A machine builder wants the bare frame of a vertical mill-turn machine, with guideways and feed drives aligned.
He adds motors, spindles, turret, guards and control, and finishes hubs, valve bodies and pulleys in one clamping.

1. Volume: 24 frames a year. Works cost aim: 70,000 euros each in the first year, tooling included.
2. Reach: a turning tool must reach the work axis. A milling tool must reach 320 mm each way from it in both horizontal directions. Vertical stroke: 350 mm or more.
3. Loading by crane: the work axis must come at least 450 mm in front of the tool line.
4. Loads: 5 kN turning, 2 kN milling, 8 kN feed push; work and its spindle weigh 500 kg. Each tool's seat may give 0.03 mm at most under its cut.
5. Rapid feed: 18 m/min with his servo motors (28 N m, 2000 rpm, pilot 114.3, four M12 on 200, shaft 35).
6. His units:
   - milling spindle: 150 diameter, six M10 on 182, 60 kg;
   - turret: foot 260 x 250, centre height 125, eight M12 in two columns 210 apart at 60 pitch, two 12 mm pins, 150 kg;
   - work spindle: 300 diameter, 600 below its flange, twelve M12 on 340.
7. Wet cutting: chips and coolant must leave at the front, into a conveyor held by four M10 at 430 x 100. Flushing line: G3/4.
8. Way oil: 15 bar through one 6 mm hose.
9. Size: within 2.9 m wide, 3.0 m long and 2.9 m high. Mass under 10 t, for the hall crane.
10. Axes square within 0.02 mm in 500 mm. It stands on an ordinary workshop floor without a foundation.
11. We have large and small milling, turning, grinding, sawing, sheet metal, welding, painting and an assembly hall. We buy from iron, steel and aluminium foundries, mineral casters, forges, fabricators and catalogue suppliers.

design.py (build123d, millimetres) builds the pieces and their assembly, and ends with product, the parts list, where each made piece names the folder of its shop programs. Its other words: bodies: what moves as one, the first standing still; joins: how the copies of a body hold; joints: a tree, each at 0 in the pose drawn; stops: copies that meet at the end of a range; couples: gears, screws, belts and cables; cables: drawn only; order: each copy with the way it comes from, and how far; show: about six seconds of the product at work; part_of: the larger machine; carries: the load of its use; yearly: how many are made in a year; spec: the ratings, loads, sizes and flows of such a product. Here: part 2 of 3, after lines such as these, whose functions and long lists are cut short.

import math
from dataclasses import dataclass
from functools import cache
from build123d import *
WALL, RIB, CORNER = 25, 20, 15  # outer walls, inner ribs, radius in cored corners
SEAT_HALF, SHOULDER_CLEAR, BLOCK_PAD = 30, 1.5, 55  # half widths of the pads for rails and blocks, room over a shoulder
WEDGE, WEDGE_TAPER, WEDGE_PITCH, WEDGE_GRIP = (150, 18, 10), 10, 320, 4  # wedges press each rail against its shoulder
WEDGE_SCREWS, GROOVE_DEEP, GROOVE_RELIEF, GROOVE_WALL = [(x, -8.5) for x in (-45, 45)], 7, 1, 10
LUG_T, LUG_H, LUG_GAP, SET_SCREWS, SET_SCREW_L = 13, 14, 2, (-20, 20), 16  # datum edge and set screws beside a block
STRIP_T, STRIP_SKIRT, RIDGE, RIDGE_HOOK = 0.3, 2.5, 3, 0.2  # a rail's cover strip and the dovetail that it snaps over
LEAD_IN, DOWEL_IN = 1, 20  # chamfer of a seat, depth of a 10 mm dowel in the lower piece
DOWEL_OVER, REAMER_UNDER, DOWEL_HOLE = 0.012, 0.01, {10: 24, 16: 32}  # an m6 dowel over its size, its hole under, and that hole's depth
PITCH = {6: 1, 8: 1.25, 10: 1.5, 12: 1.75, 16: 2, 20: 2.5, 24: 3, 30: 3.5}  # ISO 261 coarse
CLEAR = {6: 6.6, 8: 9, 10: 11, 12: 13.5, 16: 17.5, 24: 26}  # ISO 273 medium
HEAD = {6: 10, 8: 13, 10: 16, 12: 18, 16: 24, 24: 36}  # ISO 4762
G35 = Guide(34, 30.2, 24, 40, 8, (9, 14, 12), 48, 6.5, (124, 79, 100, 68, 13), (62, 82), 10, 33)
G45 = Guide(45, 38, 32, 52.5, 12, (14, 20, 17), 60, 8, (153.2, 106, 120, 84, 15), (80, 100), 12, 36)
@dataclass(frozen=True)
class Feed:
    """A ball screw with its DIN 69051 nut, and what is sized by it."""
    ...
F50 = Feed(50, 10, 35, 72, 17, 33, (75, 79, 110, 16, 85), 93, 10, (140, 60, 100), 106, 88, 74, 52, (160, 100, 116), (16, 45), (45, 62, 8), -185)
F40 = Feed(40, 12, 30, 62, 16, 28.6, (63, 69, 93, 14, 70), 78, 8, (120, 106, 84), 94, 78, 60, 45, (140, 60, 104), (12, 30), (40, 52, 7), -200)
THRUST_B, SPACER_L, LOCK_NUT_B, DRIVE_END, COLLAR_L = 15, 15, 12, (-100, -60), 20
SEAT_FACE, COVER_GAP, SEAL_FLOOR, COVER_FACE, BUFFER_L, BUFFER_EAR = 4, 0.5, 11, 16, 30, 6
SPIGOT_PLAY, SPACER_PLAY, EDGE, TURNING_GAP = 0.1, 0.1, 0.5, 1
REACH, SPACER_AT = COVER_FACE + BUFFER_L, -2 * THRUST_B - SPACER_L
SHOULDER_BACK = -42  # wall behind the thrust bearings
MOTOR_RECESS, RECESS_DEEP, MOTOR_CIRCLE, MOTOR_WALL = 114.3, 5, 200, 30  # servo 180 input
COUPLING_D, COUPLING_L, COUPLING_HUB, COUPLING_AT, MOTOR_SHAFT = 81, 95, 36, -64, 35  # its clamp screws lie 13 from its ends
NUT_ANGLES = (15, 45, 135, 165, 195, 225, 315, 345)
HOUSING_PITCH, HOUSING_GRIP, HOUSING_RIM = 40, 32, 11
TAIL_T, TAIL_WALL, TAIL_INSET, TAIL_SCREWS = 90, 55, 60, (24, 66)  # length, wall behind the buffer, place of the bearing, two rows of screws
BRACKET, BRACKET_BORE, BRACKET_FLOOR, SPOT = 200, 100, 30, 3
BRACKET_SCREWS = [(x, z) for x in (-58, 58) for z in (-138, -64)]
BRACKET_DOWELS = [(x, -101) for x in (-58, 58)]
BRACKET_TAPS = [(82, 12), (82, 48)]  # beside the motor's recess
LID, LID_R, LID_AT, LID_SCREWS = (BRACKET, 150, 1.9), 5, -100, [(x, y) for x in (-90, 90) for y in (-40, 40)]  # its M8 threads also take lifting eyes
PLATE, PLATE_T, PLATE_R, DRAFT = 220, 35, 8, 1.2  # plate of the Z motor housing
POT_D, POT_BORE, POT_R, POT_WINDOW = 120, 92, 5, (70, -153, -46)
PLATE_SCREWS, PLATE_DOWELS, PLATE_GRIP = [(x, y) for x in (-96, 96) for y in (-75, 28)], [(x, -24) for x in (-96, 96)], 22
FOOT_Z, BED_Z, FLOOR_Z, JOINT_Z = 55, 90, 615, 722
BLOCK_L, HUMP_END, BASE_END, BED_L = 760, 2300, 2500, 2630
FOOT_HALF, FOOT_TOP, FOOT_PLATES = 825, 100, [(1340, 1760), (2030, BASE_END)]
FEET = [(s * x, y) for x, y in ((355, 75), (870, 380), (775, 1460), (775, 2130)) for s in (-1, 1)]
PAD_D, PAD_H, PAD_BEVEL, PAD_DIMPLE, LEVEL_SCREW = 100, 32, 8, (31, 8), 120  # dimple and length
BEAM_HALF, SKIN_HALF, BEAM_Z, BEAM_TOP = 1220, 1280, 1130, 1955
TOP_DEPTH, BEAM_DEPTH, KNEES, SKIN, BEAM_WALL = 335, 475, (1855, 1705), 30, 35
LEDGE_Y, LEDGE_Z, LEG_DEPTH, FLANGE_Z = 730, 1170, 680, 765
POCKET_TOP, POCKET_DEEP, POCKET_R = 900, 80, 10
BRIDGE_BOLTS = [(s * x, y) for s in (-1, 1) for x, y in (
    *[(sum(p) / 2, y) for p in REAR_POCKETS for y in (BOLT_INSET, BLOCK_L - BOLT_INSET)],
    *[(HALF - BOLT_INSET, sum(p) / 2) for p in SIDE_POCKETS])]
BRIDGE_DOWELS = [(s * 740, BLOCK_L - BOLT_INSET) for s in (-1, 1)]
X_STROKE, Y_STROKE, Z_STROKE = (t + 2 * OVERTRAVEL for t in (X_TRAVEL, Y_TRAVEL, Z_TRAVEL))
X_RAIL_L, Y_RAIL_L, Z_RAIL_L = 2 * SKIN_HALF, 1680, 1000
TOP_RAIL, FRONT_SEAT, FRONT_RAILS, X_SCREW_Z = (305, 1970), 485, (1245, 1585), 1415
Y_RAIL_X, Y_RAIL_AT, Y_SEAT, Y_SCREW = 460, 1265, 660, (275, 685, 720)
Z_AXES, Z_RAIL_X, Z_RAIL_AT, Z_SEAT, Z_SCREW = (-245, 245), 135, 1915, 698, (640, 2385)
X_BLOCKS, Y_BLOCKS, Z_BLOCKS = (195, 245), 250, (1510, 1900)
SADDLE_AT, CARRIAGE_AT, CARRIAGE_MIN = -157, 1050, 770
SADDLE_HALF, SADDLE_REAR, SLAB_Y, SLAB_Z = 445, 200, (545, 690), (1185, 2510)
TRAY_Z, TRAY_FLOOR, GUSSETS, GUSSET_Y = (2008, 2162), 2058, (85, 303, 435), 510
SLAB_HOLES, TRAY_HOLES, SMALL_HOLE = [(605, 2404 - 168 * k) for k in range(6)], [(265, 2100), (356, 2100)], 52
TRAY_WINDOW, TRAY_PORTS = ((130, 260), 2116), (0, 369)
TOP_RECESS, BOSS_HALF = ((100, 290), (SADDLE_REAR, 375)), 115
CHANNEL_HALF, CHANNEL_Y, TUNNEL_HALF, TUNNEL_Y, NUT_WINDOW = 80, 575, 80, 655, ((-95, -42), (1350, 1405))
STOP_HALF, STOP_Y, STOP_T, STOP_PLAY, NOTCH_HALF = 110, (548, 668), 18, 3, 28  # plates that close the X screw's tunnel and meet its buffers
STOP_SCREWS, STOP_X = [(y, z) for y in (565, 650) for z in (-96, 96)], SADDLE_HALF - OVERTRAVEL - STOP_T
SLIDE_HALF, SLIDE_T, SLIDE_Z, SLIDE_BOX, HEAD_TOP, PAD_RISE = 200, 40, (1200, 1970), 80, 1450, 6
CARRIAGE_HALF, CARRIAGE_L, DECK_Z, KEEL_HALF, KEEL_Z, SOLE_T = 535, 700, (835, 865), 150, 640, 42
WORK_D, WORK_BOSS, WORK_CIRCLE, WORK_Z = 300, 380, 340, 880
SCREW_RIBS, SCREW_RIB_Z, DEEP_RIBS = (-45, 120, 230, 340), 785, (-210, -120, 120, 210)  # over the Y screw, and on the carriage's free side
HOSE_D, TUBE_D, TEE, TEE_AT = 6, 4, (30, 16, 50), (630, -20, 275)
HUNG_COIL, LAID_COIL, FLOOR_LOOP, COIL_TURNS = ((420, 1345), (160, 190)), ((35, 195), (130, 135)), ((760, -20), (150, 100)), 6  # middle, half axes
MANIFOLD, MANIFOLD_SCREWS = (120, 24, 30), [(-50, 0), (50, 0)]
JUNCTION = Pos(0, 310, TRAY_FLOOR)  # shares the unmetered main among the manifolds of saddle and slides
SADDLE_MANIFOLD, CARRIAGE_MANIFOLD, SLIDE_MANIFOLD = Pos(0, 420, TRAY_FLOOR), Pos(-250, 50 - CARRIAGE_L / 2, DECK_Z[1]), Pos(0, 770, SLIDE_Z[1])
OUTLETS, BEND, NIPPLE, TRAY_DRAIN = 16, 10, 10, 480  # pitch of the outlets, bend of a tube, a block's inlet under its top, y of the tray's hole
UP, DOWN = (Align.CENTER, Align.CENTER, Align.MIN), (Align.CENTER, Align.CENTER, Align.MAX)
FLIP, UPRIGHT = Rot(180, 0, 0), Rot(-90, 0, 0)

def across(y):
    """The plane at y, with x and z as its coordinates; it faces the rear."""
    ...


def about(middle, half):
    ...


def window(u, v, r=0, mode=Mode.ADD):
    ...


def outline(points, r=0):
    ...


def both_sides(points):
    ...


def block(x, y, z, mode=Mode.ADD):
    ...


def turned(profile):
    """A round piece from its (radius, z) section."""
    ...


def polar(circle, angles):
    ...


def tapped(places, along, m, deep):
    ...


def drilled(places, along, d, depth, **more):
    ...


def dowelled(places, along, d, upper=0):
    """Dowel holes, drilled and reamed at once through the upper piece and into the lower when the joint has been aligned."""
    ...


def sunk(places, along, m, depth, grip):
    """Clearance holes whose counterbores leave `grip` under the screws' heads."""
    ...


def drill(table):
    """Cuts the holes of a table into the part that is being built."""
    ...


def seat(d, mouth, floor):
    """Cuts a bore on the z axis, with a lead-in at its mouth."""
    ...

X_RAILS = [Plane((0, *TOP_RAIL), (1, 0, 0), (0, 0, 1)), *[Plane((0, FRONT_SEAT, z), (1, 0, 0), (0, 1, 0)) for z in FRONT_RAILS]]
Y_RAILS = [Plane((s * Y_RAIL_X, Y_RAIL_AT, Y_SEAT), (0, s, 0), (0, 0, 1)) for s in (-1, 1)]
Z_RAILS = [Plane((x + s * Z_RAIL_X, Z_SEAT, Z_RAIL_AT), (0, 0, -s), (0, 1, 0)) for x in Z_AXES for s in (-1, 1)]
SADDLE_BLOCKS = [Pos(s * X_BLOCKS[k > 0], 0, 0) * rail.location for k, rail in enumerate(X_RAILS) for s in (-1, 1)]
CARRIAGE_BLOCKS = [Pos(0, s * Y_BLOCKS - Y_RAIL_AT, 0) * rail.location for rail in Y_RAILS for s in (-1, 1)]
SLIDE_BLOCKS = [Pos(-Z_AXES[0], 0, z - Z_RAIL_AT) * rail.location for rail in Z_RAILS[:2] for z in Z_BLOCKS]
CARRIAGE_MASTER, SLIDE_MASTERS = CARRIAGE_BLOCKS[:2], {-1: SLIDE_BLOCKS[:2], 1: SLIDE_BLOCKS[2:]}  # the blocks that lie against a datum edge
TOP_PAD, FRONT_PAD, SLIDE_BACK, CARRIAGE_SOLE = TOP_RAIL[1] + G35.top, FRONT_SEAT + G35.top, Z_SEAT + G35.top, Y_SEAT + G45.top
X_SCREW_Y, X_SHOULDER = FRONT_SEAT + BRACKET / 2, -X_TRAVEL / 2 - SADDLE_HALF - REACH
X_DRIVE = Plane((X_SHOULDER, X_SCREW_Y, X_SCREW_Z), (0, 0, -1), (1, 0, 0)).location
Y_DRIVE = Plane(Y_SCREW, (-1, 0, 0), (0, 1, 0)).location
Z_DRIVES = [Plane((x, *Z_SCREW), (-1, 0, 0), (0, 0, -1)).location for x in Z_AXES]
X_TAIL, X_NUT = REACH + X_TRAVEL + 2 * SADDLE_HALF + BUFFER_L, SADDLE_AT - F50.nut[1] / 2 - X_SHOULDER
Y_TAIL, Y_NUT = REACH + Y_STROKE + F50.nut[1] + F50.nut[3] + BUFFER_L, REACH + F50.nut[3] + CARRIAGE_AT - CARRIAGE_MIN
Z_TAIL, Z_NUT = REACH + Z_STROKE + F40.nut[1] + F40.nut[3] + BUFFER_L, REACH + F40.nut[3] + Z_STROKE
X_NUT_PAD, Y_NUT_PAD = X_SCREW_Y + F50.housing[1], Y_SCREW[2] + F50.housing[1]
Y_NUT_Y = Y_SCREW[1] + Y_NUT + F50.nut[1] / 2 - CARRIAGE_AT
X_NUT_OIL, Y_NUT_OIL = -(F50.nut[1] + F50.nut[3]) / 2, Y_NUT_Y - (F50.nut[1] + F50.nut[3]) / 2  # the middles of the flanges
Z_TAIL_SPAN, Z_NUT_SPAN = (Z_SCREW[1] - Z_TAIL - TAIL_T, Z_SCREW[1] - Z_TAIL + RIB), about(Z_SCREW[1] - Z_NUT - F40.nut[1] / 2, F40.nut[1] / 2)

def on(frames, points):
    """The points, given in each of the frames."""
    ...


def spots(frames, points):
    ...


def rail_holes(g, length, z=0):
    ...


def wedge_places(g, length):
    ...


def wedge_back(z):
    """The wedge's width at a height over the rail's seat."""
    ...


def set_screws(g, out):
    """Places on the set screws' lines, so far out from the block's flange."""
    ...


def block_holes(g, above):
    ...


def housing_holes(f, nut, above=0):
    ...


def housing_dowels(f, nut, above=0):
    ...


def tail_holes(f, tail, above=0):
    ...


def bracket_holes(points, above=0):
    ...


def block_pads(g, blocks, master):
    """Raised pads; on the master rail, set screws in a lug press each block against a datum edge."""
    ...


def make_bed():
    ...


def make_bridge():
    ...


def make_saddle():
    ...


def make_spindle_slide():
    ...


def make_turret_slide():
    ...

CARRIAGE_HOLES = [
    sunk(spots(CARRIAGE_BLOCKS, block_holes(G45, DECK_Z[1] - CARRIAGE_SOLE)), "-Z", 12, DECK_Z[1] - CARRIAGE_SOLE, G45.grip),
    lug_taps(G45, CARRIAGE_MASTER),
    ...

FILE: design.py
@cache
def carriage_casting():
    end, inner, sole, boss = CARRIAGE_L / 2, 2 * Y_RAIL_X - CARRIAGE_HALF, CARRIAGE_SOLE + PAD_RISE, WORK_D / 2 + WALL
    with BuildPart() as carriage:
        block((0, CARRIAGE_HALF), (-end, end), DECK_Z)
        block((inner, CARRIAGE_HALF), (-end, end), (sole, DECK_Z[0]))  # side box over the blocks
        with BuildSketch(Plane.YZ.offset(inner + RIB)):
            for y in ((RIB - end, -130), (-110, 110), (130, end - RIB)):
                window(y, (sole + SOLE_T, DECK_Z[0]), CORNER)
        extrude(amount=CARRIAGE_HALF, mode=Mode.SUBTRACT)
        with BuildSketch(Plane.YZ.offset(KEEL_HALF - RIB), Plane.YZ.offset(-RIB / 2)):  # slanting keel ribs
            outline([(-end, DECK_Z[0]), (130 - end, KEEL_Z), (end - 130, KEEL_Z), (end, DECK_Z[0])])
        extrude(amount=RIB)
        with Locations((0, 0, KEEL_Z)):
            Cylinder(boss, WORK_Z - KEEL_Z, align=UP)
        with Locations((0, 0, DECK_Z[0])):
            Cylinder(WORK_BOSS / 2, WORK_Z - DECK_Z[0], align=UP)
        mirror(about=Plane.YZ)
        for y in SCREW_RIBS:  # shallow cross ribs pass over the screw and its tail block; the deck alone passes over the motor
            block((0, inner), about(y, RIB / 2), (SCREW_RIB_Z, DECK_Z[0]))
        with BuildSketch(*[across(y - RIB / 2) for y in DEEP_RIBS]):  # deep ones tie the barrel to the free side
            outline([(0, DECK_Z[0]), (0, KEEL_Z), (-boss, KEEL_Z), (-inner, sole), (-inner, DECK_Z[0])])
        extrude(amount=-RIB)
        add(block_pads(G45, CARRIAGE_BLOCKS, CARRIAGE_MASTER))
        block(about(Y_SCREW[0], F50.housing[0] / 2), about(Y_NUT_Y, F50.nut[1] / 2), (Y_NUT_PAD, DECK_Z[0]))
        with Locations((0, 0, WORK_Z)):
            Cylinder(WORK_D / 2, WORK_Z - KEEL_Z, align=DOWN, mode=Mode.SUBTRACT)
            Cylinder(WORK_D / 2 + LEAD_IN, RECESS_DEEP, align=DOWN, mode=Mode.SUBTRACT)
    return carriage.part


def make_carriage():
    with BuildPart() as carriage:
        add(carriage_casting())
        drill(CARRIAGE_HOLES)
    return carriage.part


# Made pieces of the feed drives

BRACKET_SPOTS = drilled(bracket_holes(BRACKET_SCREWS, BRACKET_FLOOR + SPOT), "-Y", HEAD[16] + 2, SPOT)
BRACKET_FOOT_HOLES = drilled(bracket_holes(BRACKET_SCREWS), "+Y", CLEAR[16], BRACKET_FLOOR + SPOT)
BRACKET_PINS = dowelled(bracket_holes(BRACKET_DOWELS, BRACKET_FLOOR + SPOT), "-Y", 10, BRACKET_FLOOR + SPOT)
BRACKET_FACE_TAPS = tapped([(*p, F50.motor_face) for p in BRACKET_TAPS], "+Z", 8, 14)
ON_BRACKET = Pos(0, BRACKET / 2, LID_AT) * UPRIGHT
LID_TAPS = tapped(spots([ON_BRACKET], LID_SCREWS), "-Y", 8, 17)
PLATE_HOLES = sunk([(*p, F40.motor_face) for p in PLATE_SCREWS], "+Z", 12, PLATE_T, PLATE_GRIP)
PLATE_PINS = dowelled([(*p, F40.motor_face) for p in PLATE_DOWELS], "+Z", 10, PLATE_T)
STOP_HOLES = drilled([(*p, STOP_T) for p in STOP_SCREWS], "-Z", CLEAR[10], STOP_T)
WEDGE_HOLES = sunk([(*p, WEDGE[2] / 2) for p in WEDGE_SCREWS], "-Z", 6, WEDGE[2], WEDGE_GRIP)
WEDGE_SECTION = [(0, -WEDGE[2] / 2), (0, WEDGE[2] / 2), *[(-wedge_back(z), z) for z in (WEDGE[2] / 2, -WEDGE[2] / 2)]]


def cover_holes(f, z):
    return [(*p, z) for p in polar(f.cover_circle, range(45, 360, 90))]


def buffer_holes(f, z):
    """They face the flats of the nut's flange, clear of its screws' heads."""
    return [(*p, z) for p in polar(f.cover_circle, (90, 270))]


def motor_holes(f):
    return tapped([(*p, f.motor_face) for p in polar(MOTOR_CIRCLE, range(45, 360, 90))], "+Z", 12, 20)


def seat_taps(f):
    return tapped(cover_holes(f, SEAT_FACE), "-Z", 6, 16)


def cover_table(f):
    thick = COVER_FACE - SEAT_FACE
    return [drilled(cover_holes(f, COVER_FACE), "-Z", CLEAR[6], thick), tapped(buffer_holes(f, COVER_FACE), "-Z", 6, thick + 2)]


def housing_table(f):
    return [tapped([(*p, 0) for p in polar(f.nut_circle, NUT_ANGLES)], "+Z", f.nut_screw, 2 * f.nut_screw + 2), tapped(housing_holes(f, 0), "-Y", 12, 22),
            dowelled(housing_dowels(f, 0), "-Y", 10)]


def tail_table(f):
    (m, grip), high = f.tail_screw, f.tail[1] + f.cover / 2
    return [tapped(buffer_holes(f, 0), "+Z", 6, 14), drilled(tail_holes(f, 0), "+Y", CLEAR[m], grip), drilled(tail_holes(f, 0, high), "-Y", HEAD[m] + 2, high - grip)]


def bearing_seat(f):
    """The seats of the thrust pair and its rear seal, and the recess for the motor, with the tapped holes round them."""
    seat(f.seat, SEAT_FACE, -2 * THRUST_B)
    seat(f.seal[1], -2 * THRUST_B, SHOULDER_BACK)
    with Locations((0, 0, f.motor_face)):
        Cylinder(MOTOR_RECESS / 2, RECESS_DEEP, align=UP, mode=Mode.SUBTRACT)
    drill([seat_taps(f), motor_holes(f)])


def bracket_casting():
    with BuildPart() as bracket:
        block(about(0, BRACKET / 2), about(0, BRACKET / 2), (F50.motor_face, SEAT_FACE))
        with BuildSketch(across(BRACKET / 2)):  # pocket under the lid, to reach coupling and screws
            window(about(0, BRACKET / 2 - RIB), (F50.motor_face + MOTOR_WALL, SHOULDER_BACK), 8)
        extrude(amount=BRACKET - BRACKET_FLOOR - SPOT, mode=Mode.SUBTRACT)
    return bracket.part


def make_motor_bracket():
    with BuildPart() as bracket:
        add(bracket_casting())
        with Locations((0, 0, F50.motor_face)):
            Cylinder(BRACKET_BORE / 2, MOTOR_WALL, align=UP, mode=Mode.SUBTRACT)
        bearing_seat(F50)
        drill([BRACKET_SPOTS, BRACKET_FOOT_HOLES, BRACKET_PINS, BRACKET_FACE_TAPS, LID_TAPS])
    return bracket.part


def make_bracket_lid():
    with BuildPart() as lid:  # keeps chips and coolant out of the bracket
        with BuildSketch():
            RectangleRounded(*LID[:2], LID_R)
        extrude(amount=LID[2])
        with Locations(*LID_SCREWS):
            Hole(CLEAR[8] / 2)
    return lid.part


def pot_hollow():
    with BuildPart() as hollow:  # room for the coupling
        with Locations((0, 0, F40.motor_face)):
            Cylinder(POT_BORE / 2, SHOULDER_BACK - F40.motor_face, align=UP)
        fillet(hollow.edges().sort_by(Axis.Z)[-1], POT_R)
    return hollow.part


def make_z_motor_housing():
    with BuildPart() as housing:
        with BuildSketch(Plane.XY.offset(F40.motor_face)):
            RectangleRounded(PLATE, PLATE, PLATE_R)
        extrude(amount=PLATE_T, taper=DRAFT)
        with Locations((0, 0, F40.motor_face)):
            Cylinder(POT_D / 2, SEAT_FACE - F40.motor_face, align=UP)
        add(pot_hollow(), mode=Mode.SUBTRACT)
        with BuildSketch(across(0)):  # window for the keys of the lock nut and of both the coupling's hubs
            window(about(0, POT_WINDOW[0] / 2), POT_WINDOW[1:], POCKET_R)
        extrude(amount=-POT_D, mode=Mode.SUBTRACT)
        bearing_seat(F40)
        drill([PLATE_HOLES, PLATE_PINS])
    return housing.part


def make_bearing_cover(f):
    bore, spigot, under = f.seal[0] / 2 + TURNING_GAP, (f.seat - SPIGOT_PLAY) / 2, SEAT_FACE + COVER_GAP
    with BuildPart() as cover:  # the flange stays clear of the housing, so the spigot clamps the outer rings
        with BuildSketch(Plane.XZ):
            outline([(bore, COVER_FACE), (f.cover / 2, COVER_FACE), (f.cover / 2, under + EDGE), (f.cover / 2 - EDGE, under), (spigot, under),
                     (spigot, EDGE), (spigot - EDGE, 0), (bore, 0)])
        revolve(axis=Axis.Z)
        seat(f.seal[1], 0, SEAL_FLOOR)
        drill(cover_table(f))
    return cover.part


def make_spacer(f):
    with BuildPart() as spacer:  # hardened and ground for the seal's lip
        Cylinder(f.seal[0] / 2, SPACER_L, align=UP)
        chamfer(spacer.edges().sort_by(Axis.Z)[-1], EDGE)
        Hole((f.journal + SPACER_PLAY) / 2)
    return spacer.part


def make_nut_housing(f):
    with BuildPart() as housing:  # its foot is ground to the height of the screw
        block(about(0, f.housing[0] / 2), (-f.nut[0] / 2 - HOUSING_RIM, f.housing[1]), (0, f.nut[1]))
        seat(f.nut[0], 0, f.nut[1])
        drill(housing_table(f))
    return housing.part


def make_tail_block(f):
    with BuildPart() as tail:  # the buffer bears on its front wall, and the bearing floats in a seat behind
        block(about(0, f.tail[0] / 2), (-f.tail[1], f.cover / 2), (0, TAIL_T))
        Hole(f.d / 2 + TURNING_GAP)
        seat(f.seat, TAIL_T, TAIL_WALL)
        drill(tail_table(f))
    return tail.part


def make_stop_plate():
    with BuildPart() as plate:  # its x is the frame's y
        with BuildSketch():
            window(STOP_Y, about(0, STOP_HALF))
            window((FRONT_SEAT, X_SCREW_Y), about(0, NOTCH_HALF), mode=Mode.SUBTRACT)
            with Locations((X_SCREW_Y, 0)):
                Circle(NOTCH_HALF, mode=Mode.SUBTRACT)
        extrude(amount=STOP_T)
        drill([STOP_HOLES])
    return plate.part


def make_rail_wedge():
    with BuildPart() as wedge:
        with BuildSketch(Plane.YZ):
            outline(WEDGE_SECTION)
        extrude(amount=WEDGE[0] / 2, both=True)
        drill([WEDGE_HOLES])
    return wedge.part


def make_levelling_pad():
    with BuildPart() as pad:
        Cylinder(PAD_D / 2, PAD_H, align=UP)
        chamfer(pad.edges().sort_by(Axis.Z)[-1], PAD_BEVEL)
        with Locations((0, 0, PAD_H)):  # dimple for the screw
            Hole(PAD_DIMPLE[0] / 2, PAD_DIMPLE[1])
    return pad.part


# Bought pieces

def rail_section(g, play):
    w, n, h = g.width / 2 + play, g.waist / 2 + play, g.height
    both_sides([(w, -play), (w, 0.45 * h), (n, 0.58 * h), (n, 0.68 * h), (w, 0.8 * h), (w, h + play)])


def ridge(g, below, out=0):
    """A point on the flank of the dovetail along the rail's top."""
    return g.width / 2 - RIDGE + (RIDGE - below) * RIDGE_HOOK + out, g.height - below


def make_rail(g, length):
    with BuildPart() as rail:
        with BuildSketch(Plane.YZ):
            rail_section(g, 0)
        extrude(amount=length / 2, both=True)
        with BuildSketch(Plane.YZ):
            both_sides([ridge(g, STRIP_T), ridge(g, RIDGE), (g.width, g.height - RIDGE), (g.width, g.height)])
        extrude(amount=length / 2, both=True, mode=Mode.SUBTRACT)
        with Locations(*rail_holes(g, length, g.height)):
            CounterBoreHole(g.hole[0] / 2, g.hole[1] / 2, g.hole[2], g.height)
    return rail.part


def make_rail_strip(g, length):
    with BuildPart() as strip:  # closes the rail's screw holes
        with BuildSketch(Plane.YZ):
            both_sides([ridge(g, STRIP_T), ridge(g, STRIP_SKIRT), ridge(g, STRIP_SKIRT, STRIP_T), ridge(g, 0, STRIP_T)])
        extrude(amount=length / 2, both=True)
    return strip.part


def make_guide_block(g):
    length, steel, width, body, flange = g.block
    with BuildPart() as runner:
        block(about(0, steel / 2), about(0, body / 2), (g.gap, g.top))
        block(about(0, steel / 2), about(0, width / 2), (g.top - flange, g.top))
        block(about(0, length / 2), about(0, body / 2 - 1), (g.gap, g.top - 2))
        with BuildSketch(Plane.YZ):
            rail_section(g, 0.15)
        extrude(amount=length / 2, both=True, mode=Mode.SUBTRACT)
        drill([drilled(block_holes(g, 0), "-Z", g.thread, flange)])
    return runner.part


def make_ball_screw(f, tail):
    r, j, collar, shoulder = f.d / 2, f.journal / 2, f.seal[0] / 2, tail + TAIL_INSET
    groove = shoulder + f.tail_bearing
    return turned([(0, DRIVE_END[0]), (j - 2.5, DRIVE_END[0]), (j - 2.5, DRIVE_END[1]), (j, DRIVE_END[1]), (j, 0), (collar - LEAD_IN, 0), (collar, 3 * LEAD_IN),
                   (collar, COLLAR_L), (r, COLLAR_L + 2.5), (r, shoulder - 2.5), (r - 2.5, shoulder), (j, shoulder), (j, groove), (f.groove / 2, groove),
                   (f.groove / 2, groove + 1.6), (j, groove + 1.6), (j, groove + 6 - LEAD_IN), (j - LEAD_IN, groove + 6), (0, groove + 6)])


def make_shaft_seal(f):
    """Its dust lip lies at z = 0, and its open side faces the grease."""
    r, h, w = f.seal[0] / 2, (f.seal[1] - f.seal[0]) / 2, f.seal[2]
    case = [(0.93, 0), (1, 0.1), (1, 0.9), (0.93, 1), (0.72, 1), (0.72, 0.28)]
    lips = [(0.3, 0.28), (0.3, 0.95), (0.23, 0.95), (0, 0.72), (0.2, 0.28), (0, 0.1), (0, 0.04), (0.22, 0)]
    return turned([(r + a * h, b * w) for a, b in case] + [(r + a * w, b * w) for a, b in lips])


def make_ball_nut(f):
    body, length, flange, thick, flats = f.nut
    with BuildPart() as nut:
        with BuildSketch():
            Circle(flange / 2)
            Rectangle(flange, flats, mode=Mode.INTERSECT)
            with Locations(*polar(f.nut_circle, NUT_ANGLES)):
                Circle(CLEAR[f.nut_screw] / 2, mode=Mode.SUBTRACT)
        extrude(amount=-thick)
        Cylinder(body / 2, length, align=UP)
        Hole(f.d / 2)
    return nut.part


def make_bearing_ring(f, width, outer):
    mean, side = (f.journal + f.seat) / 4, 1 if outer else -1
    rim, land, race = f.seat / 2 if outer else f.journal / 2, mean + side * 3, mean + 4.5 + 0.05 * outer
    a, b = width / 2 - 4 - 0.05 * outer, width / 2 + 4 + 0.05 * outer
    return turned([(rim, 0), (land, 0), (land, a), (race, a), (race, b), (land, b), (land, width), (rim, width)])


def make_lock_nut(f):
    with BuildPart() as nut:
        Cylinder(f.lock_nut / 2, LOCK_NUT_B, align=UP)
        Hole(f.journal / 2)
        with PolarLocations(f.lock_nut / 2, 3):
            Box(4, 5, LOCK_NUT_B, align=UP, mode=Mode.SUBTRACT)
    return nut.part


def make_circlip(f):
    with BuildPart() as clip:
        with BuildSketch():
            with Locations((0, 0.8)):
                Circle(f.groove / 2 + 3.2)
            Circle(f.groove / 2, mode=Mode.SUBTRACT)
            Rectangle(5, f.journal, align=(Align.CENTER, Align.MAX), mode=Mode.SUBTRACT)
        extrude(amount=1.5)
    return clip.part


def make_coupling(f):
    r, far = COUPLING_D / 2, COUPLING_L - COUPLING_HUB
    bore = f.journal / 2 - 2.5
    return turned([(bore, 0), (r, 0), (r, COUPLING_HUB), (r - 6, COUPLING_HUB), (r - 6, far), (r, far), (r, COUPLING_L), (MOTOR_SHAFT / 2, COUPLING_L),
                   (MOTOR_SHAFT / 2, far), (r - 15, far), (r - 15, COUPLING_HUB), (bore, COUPLING_HUB)])


def make_buffer(f):
    with BuildPart() as buffer:  # the ring is bonded to a steel flange, which the screws clamp; drawn as one piece
        with BuildSketch():
            SlotCenterToCenter(f.cover_circle, 16, rotation=90)
        extrude(amount=BUFFER_EAR)
        Cylinder(f.nose / 2, BUFFER_L, align=UP)
        Hole(f.d / 2 + TURNING_GAP)
        with Locations(*buffer_holes(f, 0)):
            Hole(CLEAR[6] / 2)
    return buffer.part


def make_manifold():
    with BuildPart() as manifold:
        Box(*MANIFOLD, align=UP)
        with Locations(*MANIFOLD_SCREWS):
            Hole(CLEAR[6] / 2)
    return manifold.part


def make_tee():
    with BuildPart() as tee:
        Box(TEE[0], TEE[1], TEE[2] / 2)
        for x, align in ((-TEE[0] / 4, UP), (TEE[0] / 4, UP), (0, DOWN)):
            with Locations((x, 0)):
                Cylinder(HOSE_D, TEE[2] / 2, align=align)
    return tee.part


@cache
def make_cap_screw(m, length):
    with BuildPart() as screw:
        Cylinder(HEAD[m] / 2, m, align=UP)
        Cylinder(m / 2, length, align=DOWN)
        with BuildSketch(Plane.XY.offset(m)):
            RegularPolygon({6: 5, 8: 6, 10: 8, 12: 10, 16: 14, 24: 19}[m] / 2, 6, major_radius=False)
        extrude(amount=-0.55 * m, mode=Mode.SUBTRACT)
    return screw.part


def make_button_screw():
    """ISO 7380 M8 x 16."""
    with BuildPart() as screw:
        add(turned([(0, -16), (4, -16), (4, 0), (7, 0), (7, 0.7), (6.3, 1.8), (3, 4.4), (0, 4.4)]))
        with BuildSketch(Plane.XY.offset(4.4)):
            RegularPolygon(2.5, 6, major_radius=False)
        extrude(amount=-2.6, mode=Mode.SUBTRACT)
    return screw.part


def make_set_screw():
    """ISO 4026 M6."""
    with BuildPart() as screw:
        Cylinder(3, SET_SCREW_L, align=DOWN)
        with BuildSketch():
            RegularPolygon(1.5, 6, major_radius=False)
        extrude(amount=-3.5, mode=Mode.SUBTRACT)
    return screw.part


def make_hexagon(height, shank=0):
    """The M30 levelling screw, or without a shank its nut."""
    with BuildPart() as piece:
        with BuildSketch():
            RegularPolygon(23, 6, major_radius=False)
        extrude(amount=height)
        Cylinder(15, shank, align=DOWN) if shank else Hole(15)
    return piece.part


def make_dowel(d, length, m):
    """ISO 8735, with a thread for the puller in its upper end; without its air flat."""
    r, lead, floor = (d + DOWEL_OVER) / 2, d / 10, length - 1.5 * m
    return turned([(0, 0), (r - lead, 0), (r, lead), (r, length - lead), (r - lead, length), (m / 2, length), (m / 2, floor), (0, floor)])


# The assembly

@dataclass(frozen=True)
class Drive:
    """One feed drive as it stands in the frame."""
    axis: str
    frame: Location
    feed: Feed
    tail: float
    nut: float
    base: str  # the body that carries it
    slide: str  # the body that it moves
    travel: tuple  # along the screw, from buffer to buffer


ON_SADDLE, ON_CARRIAGE = Pos(SADDLE_AT, 0, 0), Pos(0, CARRIAGE_AT, 0)
ON_SLIDES = [Pos(SADDLE_AT + x, 0, 0) for x in Z_AXES]
DRIVES = [
    Drive("X", X_DRIVE, F50, X_TAIL, X_NUT, "frame", "saddle", about(-SADDLE_AT, X_STROKE / 2)),
    Drive("Y", Y_DRIVE, F50, Y_TAIL, Y_NUT, "frame", "carriage", (CARRIAGE_MIN - CARRIAGE_AT, CARRIAGE_MIN - CARRIAGE_AT + Y_STROKE)),
    Drive("Z1", ON_SADDLE * Z_DRIVES[0], F40, Z_TAIL, Z_NUT, "saddle", "spindle slide", (-Z_STROKE, 0)),
    Drive("Z2", ON_SADDLE * Z_DRIVES[1], F40, Z_TAIL, Z_NUT, "saddle", "turret slide", (-Z_STROKE, 0)),
]
XY, ZZ = DRIVES[:2], DRIVES[2:]
RAILS = {"X": [r.location for r in X_RAILS], "Y": [r.location for r in Y_RAILS], "Z": [ON_SADDLE * r.location for r in Z_RAILS]}
MANIFOLDS = [ON_SADDLE * SADDLE_MANIFOLD, ON_CARRIAGE * CARRIAGE_MANIFOLD, *[s * SLIDE_MANIFOLD for s in ON_SLIDES]]
GUIDES = {"X": (G35, X_RAIL_L), "Y": (G45, Y_RAIL_L), "Z": (G35, Z_RAIL_L)}
WEDGES = {axis: on(RAILS[axis], wedge_places(*guide)) for axis, guide in GUIDES.items()}
ALL_WEDGES = [place for row in WEDGES.values() for place in row]
MASTERS = [(G45, ON_CARRIAGE * b) for b in CARRIAGE_MASTER] + [(G35, s * b) for s, row in zip(ON_SLIDES, SLIDE_MASTERS.values()) for b in row]
STOPS = [ON_SADDLE * Plane((s * STOP_X, 0, X_SCREW_Z), (0, 1, 0), (s, 0, 0)).location for s in (-1, 1)]
BLOCKS = {"X": [ON_SADDLE * b for b in SADDLE_BLOCKS], "Y": [ON_CARRIAGE * b for b in CARRIAGE_BLOCKS], "Z": [s * b for s in ON_SLIDES for b in SLIDE_BLOCKS]}


def placed(piece, places):
    return [piece.moved(place) for place in places]


def along(piece, drives, *stations):
    """Copies on the screws' lines, each at a distance from the shoulder, or at the places that a function gives for the drive."""
    return placed(piece, [d.frame * p for d in drives for s in stations for p in (s(d) if callable(s) else [Pos(0, 0, s)])])


def at_nut(d):
    return [Pos(0, 0, d.nut)]


def at_tail(offset):
    return lambda d: [Pos(0, 0, d.tail + offset)]


def buffers(d):
    return [Pos(0, 0, COVER_FACE), Pos(0, 0, d.tail) * FLIP]


def seals(d):
    return [Pos(0, 0, SEAL_FLOOR) * FLIP, Pos(0, 0, SHOULDER_BACK)]


def upright(points):
    return [Pos(*p) * UPRIGHT for p in points]


if __name__ == "__main__":
    assembly = Compound(children=[
        Location() * make_bed(),  # Bed-1
        Location() * make_bridge(),  # Bridge-1
        ON_SADDLE * make_saddle(),  # Saddle-1
        ON_SLIDES[0] * make_spindle_slide(),  # Spindle slide-1
        ON_SLIDES[1] * make_turret_slide(),  # Turret slide-1
        ON_CARRIAGE * make_carriage(),  # Carriage-1
        *placed(make_levelling_pad(), [Pos(*p) for p in FEET]),  # Levelling pad
        *placed(make_hexagon(18.7, LEVEL_SCREW), [Pos(*p, PAD_H - PAD_DIMPLE[1] + LEVEL_SCREW) for p in FEET]),  # Levelling screw
        *placed(make_hexagon(25.6), [Pos(*p, FOOT_TOP) for p in FEET]),  # Levelling nut
        *placed(make_cap_screw(24, 80), [Pos(*p, FLANGE_Z) for p in BRIDGE_BOLTS]),  # Bridge screw
        *placed(make_dowel(16, 70, 8), [Pos(*p, FLANGE_Z - 70) for p in BRIDGE_DOWELS]),  # Bridge dowel
        *placed(make_rail(G35, X_RAIL_L), RAILS["X"]),  # X rail
        *placed(make_rail(G45, Y_RAIL_L), RAILS["Y"]),  # Y rail
        *placed(make_rail(G35, Z_RAIL_L), RAILS["Z"]),  # Z rail
        *placed(make_cap_screw(8, 35), on(RAILS["X"], rail_holes(G35, X_RAIL_L, G35.height - G35.hole[2]))),  # X rail screw
        *placed(make_cap_screw(12, 45), on(RAILS["Y"], rail_holes(G45, Y_RAIL_L, G45.height - G45.hole[2]))),  # Y rail screw
        *placed(make_cap_screw(8, 35), on(RAILS["Z"], rail_holes(G35, Z_RAIL_L, G35.height - G35.hole[2]))),  # Z rail screw
        *placed(make_rail_strip(G35, X_RAIL_L), RAILS["X"]),  # X rail strip
        *placed(make_rail_strip(G45, Y_RAIL_L), RAILS["Y"]),  # Y rail strip
        *placed(make_rail_strip(G35, Z_RAIL_L), RAILS["Z"]),  # Z rail strip
        *placed(make_rail_wedge(), ALL_WEDGES),  # Rail wedge
        *placed(make_cap_screw(6, 16), on(ALL_WEDGES, [(*p, WEDGE_GRIP - WEDGE[2] / 2) for p in WEDGE_SCREWS])),  # Wedge screw
        *placed(make_guide_block(G35), BLOCKS["X"]),  # X block
        *placed(make_guide_block(G45), BLOCKS["Y"]),  # Y block
        *placed(make_guide_block(G35), BLOCKS["Z"]),  # Z block
        *placed(make_cap_screw(10, 45), on(BLOCKS["X"], block_holes(G35, G35.grip))),  # X block screw
        *placed(make_cap_screw(12, 50), on(BLOCKS["Y"], block_holes(G45, G45.grip))),  # Y block screw
        *placed(make_cap_screw(10, 45), on(BLOCKS["Z"], block_holes(G35, G35.grip))),  # Z block screw
        *placed(make_set_screw(), [b * Pos(*p) * Rot(90, 0, 0) for g, b in MASTERS for p in set_screws(g, SET_SCREW_L)]),  # Block set screw
        *placed(make_stop_plate(), STOPS),  # Stop plate
        *placed(make_cap_screw(10, 35), on(STOPS, STOP_HOLES["holes"])),  # Stop screw
        *along(make_ball_screw(F50, X_TAIL), XY[:1], 0),  # X ball screw
        *along(make_ball_screw(F50, Y_TAIL), XY[1:], 0),  # Y ball screw
        *along(make_ball_screw(F40, Z_TAIL), ZZ, 0),  # Z ball screw
        *along(make_ball_nut(F50), XY[:1], at_nut),  # X ball nut
        *along(make_ball_nut(F50), XY[1:], at_nut),  # Y ball nut
        *along(make_ball_nut(F40), ZZ, at_nut),  # Z ball nut
        *along(make_motor_bracket(), XY, 0),  # Motor bracket
        *along(make_cap_screw(16, 55), XY, lambda d: upright(bracket_holes(BRACKET_SCREWS, BRACKET_FLOOR))),  # Bracket screw
        *along(make_dowel(10, 50, 6), XY, lambda d: upright(bracket_holes(BRACKET_DOWELS, -DOWEL_IN))),  # Bracket dowel
        *along(make_bracket_lid(), XY, lambda d: [ON_BRACKET]),  # Bracket lid
        *along(make_button_screw(), XY, lambda d: on([ON_BRACKET], [(*p, LID[2]) for p in LID_SCREWS])),  # Lid screw
        *along(make_z_motor_housing(), ZZ, 0),  # Z motor housing
        *along(make_cap_screw(12, 45), ZZ, lambda d: [Pos(*p, F40.motor_face + PLATE_T - PLATE_GRIP) * FLIP for p in PLATE_SCREWS]),  # Plate screw
        *along(make_dowel(10, 50, 6), ZZ, lambda d: [Pos(*p, F40.motor_face + PLATE_T + DOWEL_IN) * FLIP for p in PLATE_DOWELS]),  # Plate dowel
        *along(make_nut_housing(F50), XY, at_nut),  # Nut housing XY
        *along(make_nut_housing(F40), ZZ, at_nut),  # Nut housing Z
        *along(make_cap_screw(10, 35), XY, lambda d: [Pos(*p, d.nut - F50.nut[3]) * FLIP for p in polar(F50.nut_circle, NUT_ANGLES)]),  # Nut screw XY
        *along(make_cap_screw(8, 30), ZZ, lambda d: [Pos(*p, d.nut - F40.nut[3]) * FLIP for p in polar(F40.nut_circle, NUT_ANGLES)]),  # Nut screw Z
        *along(make_cap_screw(12, 50), DRIVES, lambda d: upright(housing_holes(d.feed, d.nut, HOUSING_GRIP))),  # Housing screw
        *along(make_dowel(10, 50, 6), DRIVES, lambda d: upright(housing_dowels(d.feed, d.nut, -DOWEL_IN))),  # Housing dowel
        *along(make_bearing_ring(F50, THRUST_B, False), XY, -THRUST_B, -2 * THRUST_B),  # Thrust inner ring XY
        *along(make_bearing_ring(F50, THRUST_B, True), XY, -THRUST_B, -2 * THRUST_B),  # Thrust outer ring XY
        *along(make_bearing_ring(F40, THRUST_B, False), ZZ, -THRUST_B, -2 * THRUST_B),  # Thrust inner ring Z
        *along(make_bearing_ring(F40, THRUST_B, True), ZZ, -THRUST_B, -2 * THRUST_B),  # Thrust outer ring Z
        *along(make_shaft_seal(F50), XY, seals),  # Shaft seal XY
        *along(make_shaft_seal(F40), ZZ, seals),  # Shaft seal Z
        *along(make_bearing_cover(F50), XY, 0),  # Bearing cover XY
        *along(make_bearing_cover(F40), ZZ, 0),  # Bearing cover Z
        *along(make_cap_screw(6, 25), DRIVES, lambda d: [Pos(*p) for p in cover_holes(d.feed, COVER_FACE)]),  # Cover screw
        *along(make_spacer(F50), XY, SPACER_AT),  # Spacer XY
        *along(make_spacer(F40), ZZ, SPACER_AT),  # Spacer Z
        *along(make_lock_nut(F50), XY, SPACER_AT - LOCK_NUT_B),  # Lock nut XY
        *along(make_lock_nut(F40), ZZ, SPACER_AT - LOCK_NUT_B),  # Lock nut Z
        *along(make_coupling(F50), XY, lambda d: [Pos(0, 0, COUPLING_AT) * FLIP]),  # Coupling XY
        *along(make_coupling(F40), ZZ, lambda d: [Pos(0, 0, COUPLING_AT) * FLIP]),  # Coupling Z
        *along(make_buffer(F50), XY, buffers),  # Buffer XY
        *along(make_buffer(F40), ZZ, buffers),  # Buffer Z
        *along(make_cap_screw(6, 16), DRIVES, lambda d: on(buffers(d), buffer_holes(d.feed, BUFFER_EAR))),  # Buffer screw
        *along(make_tail_block(F50), XY, at_tail(0)),  # Tail block XY
        *along(make_tail_block(F40), ZZ, at_tail(0)),  # Tail block Z
        *along(make_cap_screw(16, 70), XY, lambda d: upright(tail_holes(F50, d.tail, F50.tail_screw[1]))),  # Tail screw XY
        *along(make_cap_screw(12, 50), ZZ, lambda d: upright(tail_holes(F40, d.tail, F40.tail_screw[1]))),  # Tail screw Z
        *along(make_bearing_ring(F50, F50.tail_bearing, False), XY, at_tail(TAIL_INSET)),  # Tail inner ring XY
        *along(make_bearing_ring(F50, F50.tail_bearing, True), XY, at_tail(TAIL_INSET)),  # Tail outer ring XY
        *along(make_bearing_ring(F40, F40.tail_bearing, False), ZZ, at_tail(TAIL_INSET)),  # Tail inner ring Z
        *along(make_bearing_ring(F40, F40.tail_bearing, True), ZZ, at_tail(TAIL_INSET)),  # Tail outer ring Z
        *along(make_circlip(F50), XY, at_tail(TAIL_INSET + F50.tail_bearing)),  # Circlip XY
        *along(make_circlip(F40), ZZ, at_tail(TAIL_INSET + F40.tail_bearing)),  # Circlip Z
        *placed(make_manifold(), MANIFOLDS),  # Oil manifold
        ON_SADDLE * JUNCTION * make_manifold(),  # Oil junction-1
        *placed(make_cap_screw(6, 40), on([*MANIFOLDS, ON_SADDLE * JUNCTION], [(*p, MANIFOLD[2]) for p in MANIFOLD_SCREWS])),  # Manifold screw
        Pos(*TEE_AT) * make_tee(),  # Oil tee-1
    ])


# The product

def named(piece, count, first=0):
    return [f"{piece}-{first + k + 1}" for k in range(count)]


def of(d, piece, count=1):
    """A drive's copies of a piece; a * in the name stands for the drive's size, XY or Z."""
    k = DRIVES.index(d)
    if piece.startswith("ball"):
        return [f"{d.axis[0]} {piece}-{max(k - 1, 1)}"]
    return named(piece.replace("*", "XY" if d in XY else "Z"), count, count * (k if "*" not in piece and piece.split()[0] in ("Housing", "Cover", "Buffer") else k % 2))


def way(d, *local):
    return [round(v) for v in (d.frame * Pos(*local)).position - d.frame.position]


def put(copies, come=(0, 0, 1), travel=100):
    return {"put": copies, "from": list(come), "travel": travel}


def thread(male, d, pitch, start, end, at=(0, 0)):
    return {"male": male, "d": d, "pitch": pitch, "from": [*at, start], "to": [*at, end]}


def made(name, material, finish):
    return {name: {"folder": name.lower().replace(" ", "_"), "material": material, "finish": finish}}


def steel(bought, grams, finish="ground steel", material="bearing steel", **more):
    return {"bought": bought, "material": material, "finish": finish, "grams": round(grams), **more}

def guide_pieces(axis, g, length):
    small = g is G35
    name = f"heavy profile rail and carriage roller {35 if small else 45}, flanged, {length} long"
    threads = [thread(False, g.thread, PITCH[g.thread], g.top, g.top - g.block[4], p[:2]) for p in block_holes(g, 0)]
    strip = steel(f"snap-on cover strip for a roller rail {g.width} wide, {length} long", length * g.width / 400, "stainless steel", "stainless spring steel 301", flexible=True)
    return {f"{axis} rail": steel(name, length * (6.1 if small else 10)), f"{axis} block": steel(name, 1750 if small else 3430, threads=threads), f"{axis} rail strip": strip}


def screw_pieces(axis, f, tail):
    length = tail + TAIL_INSET
    name = f"ground ball screw and preloaded nut {f.d} x {f.lead}, thread {length - COLLAR_L:.0f}, journals {f.journal}"
    threads = [thread(True, f.d, f.lead, COLLAR_L, length), thread(True, f.journal, 1.5, DRIVE_END[1], SPACER_AT + 4)]
    return {f"{axis} ball screw": steel(name, 0.006 * f.d**2 * length + 700, "bright steel", threads=threads),
            f"{axis} ball nut": steel(name, 0.82 * f.d**2, "grey steel", threads=[thread(False, f.d, f.lead, -f.nut[3], f.nut[1])])}


def feed_pieces(size, f):
    thrust = f"ball screw support bearing {f.journal} x {f.seat} x {THRUST_B}, 60 deg, P4"
    tail = f"sealed deep groove ball bearing {6200 + f.journal // 5}, {f.journal} x {f.seat} x {f.tail_bearing}"
    return {
        **made(f"Nut housing {size}", "cast iron", PAINT), **made(f"Tail block {size}", "cast iron", PAINT),
        **made(f"Bearing cover {size}", "steel C45", "blackened steel"), **made(f"Spacer {size}", "steel C45", "ground steel"),
        **{f"{kind} {ring} ring {size}": steel(name, 2 * f.seat) for kind, name in (("Thrust", thrust), ("Tail", tail)) for ring in ("inner", "outer")},
        f"Lock nut {size}": steel(f"precision lock nut M{f.journal} x 1.5, {f.lock_nut} x {LOCK_NUT_B}, radial screws", 3 * f.journal, "blackened steel", "alloy steel 42CrMo4", threads=[thread(False, f.journal, 1.5, 0, LOCK_NUT_B)]),
        f"Circlip {size}": steel(f"external retaining ring for a shaft of {f.journal}, 1.5 thick", 4, "blackened spring steel", "spring steel"),
        f"Coupling {size}": steel(f"bellows coupling 150 N m, {COUPLING_D} x {COUPLING_L}, clamp hubs, bores {f.journal - 5} and {MOTOR_SHAFT}", 957, "aluminium", "aluminium hubs, stainless steel bellows"),
        f"Buffer {size}": {"bought": f"polyurethane end buffer on a steel flange, for ball screw {f.d}", "material": "rubber PU", "finish": "black rubber", "grams": 180},
        f"Shaft seal {size}": {"bought": "rotary shaft seal {} x {} x {}, type AS, nbr".format(*f.seal), "material": "rubber NBR", "finish": "black rubber", "grams": 20},
    }


def turning(d):
    return [c for piece, n in (("ball screw", 1), ("Thrust inner ring *", 2), ("Tail inner ring *", 1), ("Spacer *", 1), ("Lock nut *", 1), ("Coupling *", 1), ("Circlip *", 1)) for c in of(d, piece, n)]


def riding(d):
    return of(d, "ball nut") + of(d, "Nut housing *") + of(d, "Nut screw *", 8) + of(d, "Housing screw", 4) + of(d, "Housing dowel", 2)


def standing(d):
    pieces = (("Z motor housing", 1), ("Plate screw", 4), ("Plate dowel", 2), ("Thrust outer ring *", 2), ("Tail outer ring *", 1), ("Bearing cover *", 1), ("Cover screw", 4),
              ("Shaft seal *", 2), ("Buffer *", 2), ("Buffer screw", 4), ("Tail block *", 1), ("Tail screw *", 4))
    return [c for piece, n in pieces for c in of(d, piece, n)]


def housing(d):
    return of(d, "Motor bracket" if d in XY else "Z motor housing")


def fixings(axis, rails):
    """The wedges, their screws, the rail screws and the strips of some rails of an axis."""
    holes, each = len(rail_holes(*GUIDES[axis])), len(wedge_places(*GUIDES[axis]))
    first = sum(len(row) for name, row in WEDGES.items() if name < axis) + each * rails[0]
    return (named("Rail wedge", each * len(rails), first), named("Wedge screw", 2 * each * len(rails), 2 * first),
            named(f"{axis} rail screw", holes * len(rails), holes * rails[0]), named(f"{axis} rail strip", len(rails), rails[0]))


def manifold(n):
    return [f"Oil manifold-{n}", *named("Manifold screw", 2, 2 * n - 2)]


def drive_steps(d):
    """The drive is built on the bench, set on its pads and screwed down."""
    motor, tail, top = way(d, 0, 0, -1), way(d, 0, 0, 1), way(d, 0, 1, 0)
    rings = zip(of(d, "Thrust inner ring *", 2), of(d, "Thrust outer ring *", 2))
    buffer, buffer_screws, seal = of(d, "Buffer *", 2), of(d, "Buffer screw", 4), of(d, "Shaft seal *", 2)
    steps = [
        {"put": of(d, "ball screw") + of(d, "ball nut")},
        put(of(d, "Nut housing *"), tail, d.tail - d.nut + 60),
        put(of(d, "Nut screw *", 8), motor, 50),
        put(buffer[:1], motor, 160),
        {"group": f"{d.axis} cover", "steps": [{"put": of(d, "Bearing cover *")}, put(seal[:1], motor, 20)]},
        put([f"@{d.axis} cover"], motor, 130),
        put(buffer_screws[:2], tail, 25),
        *[put(list(pair), motor, 110) for pair in rings],
        {"group": f"{d.axis} housing", "steps": [{"put": housing(d)}, put(seal[1:], tail, 60)]},
        put([f"@{d.axis} housing"], motor, 120),
        put(of(d, "Cover screw", 4), tail, 30),
        *[put(of(d, piece), motor, 190) for piece in ("Spacer *", "Lock nut *", "Coupling *")],
        {"group": f"{d.axis} tail", "steps": [{"put": of(d, "Tail block *")}, put(buffer[1:], motor, 20), put(buffer_screws[2:], motor, 40)]},
        put([f"@{d.axis} tail"], tail, 130),
        put(of(d, "Tail inner ring *") + of(d, "Tail outer ring *"), tail, 40),
        put(of(d, "Circlip *"), tail, 30),
    ]
    if d in XY:
        fixing = [put(of(d, piece, n), top, 230) for piece, n in (("Bracket screw", 4), ("Bracket dowel", 2), ("Bracket lid", 1), ("Lid screw", 4))]
    else:
        fixing = [put(of(d, piece, n), motor, 60) for piece, n in (("Plate screw", 4), ("Plate dowel", 2))]
    return [{"group": f"{d.axis} drive", "steps": steps}, put([f"@{d.axis} drive"], top, 250), *fixing, put(of(d, "Tail screw *", 4), top, 180)]


def guide_steps(axis, rails, come, run, travel):
    """Rails, wedges, screws and strips, then two blocks on each rail from its ends."""
    blocks = [f"{axis} block-{2 * k + j}" for j in (1, 2) for k in rails]
    return [put([f"{axis} rail-{k + 1}" for k in rails], come, 60), *[put(copies, come, 70) for copies in fixings(axis, rails)],
            put(blocks[:len(rails)], [-v for v in run], travel), put(blocks[len(rails):], run, travel)]


def outward(x, y):
    """The way out of the pocket that holds a screw."""
    return (0, -1) if y < POCKET_DEEP else (0, 1) if LEG_DEPTH < y < BLOCK_L else (1 if x > 0 else -1, 0)


def pocket_steps():
    feet, bolts = [], []
    for out in ((0, -1), (0, 1), (-1, 0), (1, 0)):
        path = [[0, 0, 95], [220 * out[0], 220 * out[1], 0]]
        bolts.append({"put": [f"Bridge screw-{k + 1}" for k, p in enumerate(BRIDGE_BOLTS) if outward(*p) == out], "path": path})
        if here := [k + 1 for k, p in enumerate(FEET) if outward(*p) == out]:
            steps = [{"put": [f"Levelling screw-{k}" for k in here]}, put([f"Levelling nut-{k}" for k in here], (0, 0, -1), 120)]
            feet += [{"group": f"feet {here[0]}", "steps": steps}, {"put": [f"@feet {here[0]}"], "path": path}]
    return feet, bolts


def hose(d, *runs):
    """A smooth line through runs of (body, points)."""
    bodies, at = zip(*[(body, Vector(p)) for body, points in runs for p in points])
    ways = [(b - a).normalized() for a, b in zip(at[:1] + at, at[1:] + at[-1:])]
    return {"d": d, "finish": "black plastic" if d == HOSE_D else TUBE, "through": [[body, list(p), list(w)] for body, p, w in zip(bodies, at, ways)]}


def tube(body, place, *corners):
    """An oil tube in straight runs with bends between them."""
    at, through = [(place * Pos(*p)).position for p in corners], []
    for a, b in zip(at, at[1:]):
        w, bend = (b - a).normalized(), min(BEND, (b - a).length / 3)
        through += [[body, list(p), list(w)] for p in (a + w * bend * (a is not at[0]), b - w * bend * (b is not at[-1]))]
    return {"d": TUBE_D, "finish": TUBE, "through": through}


def outlet(manifold, n, side, y):
    """From the nth port beside the manifold's middle, on its front or back, out to y."""
    x, middle, z = manifold.position + (n * OUTLETS, 0, MANIFOLD[2] / 2)
    return (x, middle + side * MANIFOLD[1] / 2, z), (x, y, z)


def saddle_tubes():
    """Down through the tray to five X blocks, over the slab to the X nut, and the manifold's feed from the junction."""
    y, cap, runs = FRONT_PAD - NIPPLE, G35.block[0] / 2, []
    for s in (-1, 1):
        for n, z in enumerate(FRONT_RAILS, 1):
            x = s * n * OUTLETS
            runs.append([*outlet(SADDLE_MANIFOLD, s * n, 1, TRAY_DRAIN), (x, TRAY_DRAIN, KNEES[0]), (x, y, KNEES[1]), (x, y, z), (s * (X_BLOCKS[1] - cap), y, z)])
    x, y, low, z = TOP_RECESS[0][0] + BEND, TOP_RAIL[0] + SEAT_HALF, TRAY_Z[0] - RIB, TOP_PAD - NIPPLE
    runs.append([*outlet(SADDLE_MANIFOLD, 0, 1, TRAY_DRAIN), (0, TRAY_DRAIN, low), (0, y, low), (x, y, low), (x, y, z), (x, TOP_RAIL[0], z), (X_BLOCKS[0] - cap, TOP_RAIL[0], z)])
    x, y, z, port = X_NUT_OIL, SLAB_Y[1] + BEND, SLAB_Z[1] + BEND, NUT_WINDOW[1][1] - RIB
    start = outlet(SADDLE_MANIFOLD, -1, -1, SADDLE_MANIFOLD.position.Y - 2 * RIB)
    runs.append([*start, (*start[1][:2], TRAY_Z[1]), (-OUTLETS, GUSSET_Y, z), (-OUTLETS, y, z), (x, y, z), (x, y, port), (x, X_SCREW_Y + F50.nut[4] / 2, port)])
    runs.append([outlet(JUNCTION, 0, 1, 0)[0], outlet(SADDLE_MANIFOLD, 0, -1, 0)[0]])
    return [tube("saddle", ON_SADDLE, *run) for run in runs]


def slide_tubes(body, place):
    """Behind the slide to its four blocks and its nut."""
    y, top, cap, past = SLIDE_BACK - NIPPLE, SLIDE_Z[1] + MANIFOLD[2] / 2, G35.block[0] / 2, F40.housing[0] / 2 + BEND
    flange, low = Z_NUT_SPAN[1] + F40.nut[3] / 2, Z_BLOCKS[0] + cap
    runs = [[*outlet(SLIDE_MANIFOLD, 0, -1, Z_SEAT), (0, Z_SEAT, flange), (0, Z_SCREW[0] + F40.nut[4] / 2, flange)]]
    for s in (-1, 1):
        x = s * Z_RAIL_X
        runs.append([*outlet(SLIDE_MANIFOLD, 2 * s, -1, y), (x, y, top), (x, y, Z_BLOCKS[1] + cap)])
        runs.append([*outlet(SLIDE_MANIFOLD, s, -1, y - RIB), (s * past, y - RIB, top), (s * past, y, low + RIB), (x, y, low + RIB), (x, y, low)])
    return [tube(body, place, *run) for run in runs]


def carriage_tubes():
    """Over the deck's rear edge to the four blocks and the nut."""
    def down(n, lane, x, z):
        y = -CARRIAGE_L / 2 - lane * 2 * TUBE_D
        return *outlet(CARRIAGE_MANIFOLD, n, -1, y), (x, y, DECK_Z[1] + MANIFOLD[2] / 2), (x, y, z)

    z, cap, beside = CARRIAGE_SOLE - NIPPLE, G45.block[0] / 2, Y_SCREW[0] + BRACKET / 2 + 2 * TUBE_D
    runs = [[*down(0, 3, beside, z - 2 * TUBE_D), (beside, Y_NUT_OIL, z - 2 * TUBE_D), (Y_SCREW[0] + F50.nut[2] / 2, Y_NUT_OIL, Y_SCREW[2])]]
    for s in (-1, 1):
        x, inside, y = s * Y_RAIL_X, s * beside, Y_BLOCKS - cap
        runs.append([*down(2 * s, 1, x, z), (x, -Y_BLOCKS - cap, z)])
        runs.append([*down(s, 2, inside, z), (inside, y - RIB, z), (x, y - RIB, z), (x, y, z)])
    return [tube("carriage", ON_CARRIAGE, *run) for run in runs]


def coil(shape, start, sweep):
    """Points (u, v, lift) of a loose coil, from an angle."""
    (u, v), (a, b) = shape
    angles = range(0, sweep, 45 if sweep > 0 else -45)
    loose = [1 - 0.07 * math.sin(math.radians(0.7 * t)) ** 2 for t in angles]
    return [(u + k * a * math.cos(math.radians(start + t)), v + k * b * math.sin(math.radians(start + t)), HOSE_D * (0.6 + abs(t) / 500)) for t, k in zip(angles, loose)]


def oil_lines():
    def saddle(*points):
        return "saddle", [(SADDLE_AT + x, y, z) for x, y, z in points]

    (x, y, z), port, rim = TEE_AT, TEE[2] / 2, TRAY_Z[1] + HOSE_D
    _, tray, floor = SADDLE_MANIFOLD.position
    back, level = tray - MANIFOLD[1] / 2, floor + MANIFOLD[2] / 2
    main, branch = about(JUNCTION.position.Y, MANIFOLD[1] / 2)
    deck = MANIFOLDS[1].position + (0, 0, MANIFOLD[2])
    hung = [(u, -lift, v) for u, v, lift in coil(HUNG_COIL, 180, -360 * COIL_TURNS - 91)]
    laid = [(u, v, FLOOR_Z + lift) for u, v, lift in coil(LAID_COIL, -90, -360 * COIL_TURNS - 91)]
    lines = [
        hose(HOSE_D, ("frame", [(x, y, z - port), (x - 10, y - 10, 120), *coil(FLOOR_LOOP, 225, 540)])),
        hose(HOSE_D, ("frame", [(x + TEE[0] / 4, y, z + port), (490, -10, FLOOR_Z), (360, -8, BEAM_Z), *hung, (370, -12, BEAM_TOP - 60), (350, 0, BEAM_TOP + 25)]),
             saddle((400, 130, rim - 15), (270, SADDLE_REAR + 10, rim + 5), (180, *TRAY_HOLES[0]), (GUSSETS[0], *TRAY_HOLES[0]), (OUTLETS, main - RIB, level), (OUTLETS, main, level))),
        hose(HOSE_D, ("frame", [(x - TEE[0] / 4, y, z + port), (500, y, 480), (320, -5, FLOOR_Z), (200, 30, FLOOR_Z + HOSE_D), *laid, (-150, 400, FLOOR_Z + 60)]),
             ("carriage", [deck + (0, -120, 10), deck + (0, -20, 40), deck])),
        hose(HOSE_D, saddle((-2 * OUTLETS, back, level), (-2 * OUTLETS, back - RIB, level), (-GUSSETS[0], *TRAY_HOLES[1]), (-170, *TRAY_HOLES[0]), (-240, SADDLE_REAR + 35, rim), (-300, SADDLE_REAR - 10, rim + 5), (-400, 170, 2090),
                            (-520, 200, 1990), (-480, 270, 1995), (-X_BLOCKS[0] - G35.block[0] / 2, TOP_RAIL[0], TOP_PAD - NIPPLE))),
    ]
    for s, d, place in zip((-1, 1), ZZ, ON_SLIDES):  # from the junction, through the gussets and over the slab to each slide's manifold
        bay, inlet = s * TRAY_PORTS[1], (place * SLIDE_MANIFOLD).position + (0, 0, MANIFOLD[2])
        rise = [(bay, GUSSET_Y - 20, rim), (bay, GUSSET_Y, SLAB_Z[1] - 40), (s * Z_RAILS[-1].origin.X, SLAB_Y[0] + 30, SLAB_Z[1] + 20), (s * Z_RAILS[-1].origin.X, SLIDE_BACK + 20, SLAB_Z[1] + 10)]
        lines.append(hose(TUBE_D, saddle((2 * s * OUTLETS, branch, level), *[(s * x, *TRAY_HOLES[1]) for x in GUSSETS[:2]], *rise), (d.slide, [inlet + (0, 10, 60), inlet])))
        lines += slide_tubes(d.slide, place)
    return lines + saddle_tubes() + carriage_tubes()


PAINT, TUBE, IRON, FRONT = "#46494c paint", "#9a9d96 plastic", "cast iron GJL-300", (0, 1, 0)
X, Y, Z1, Z2 = DRIVES
FOOT_STEPS, BOLT_STEPS = pocket_steps()
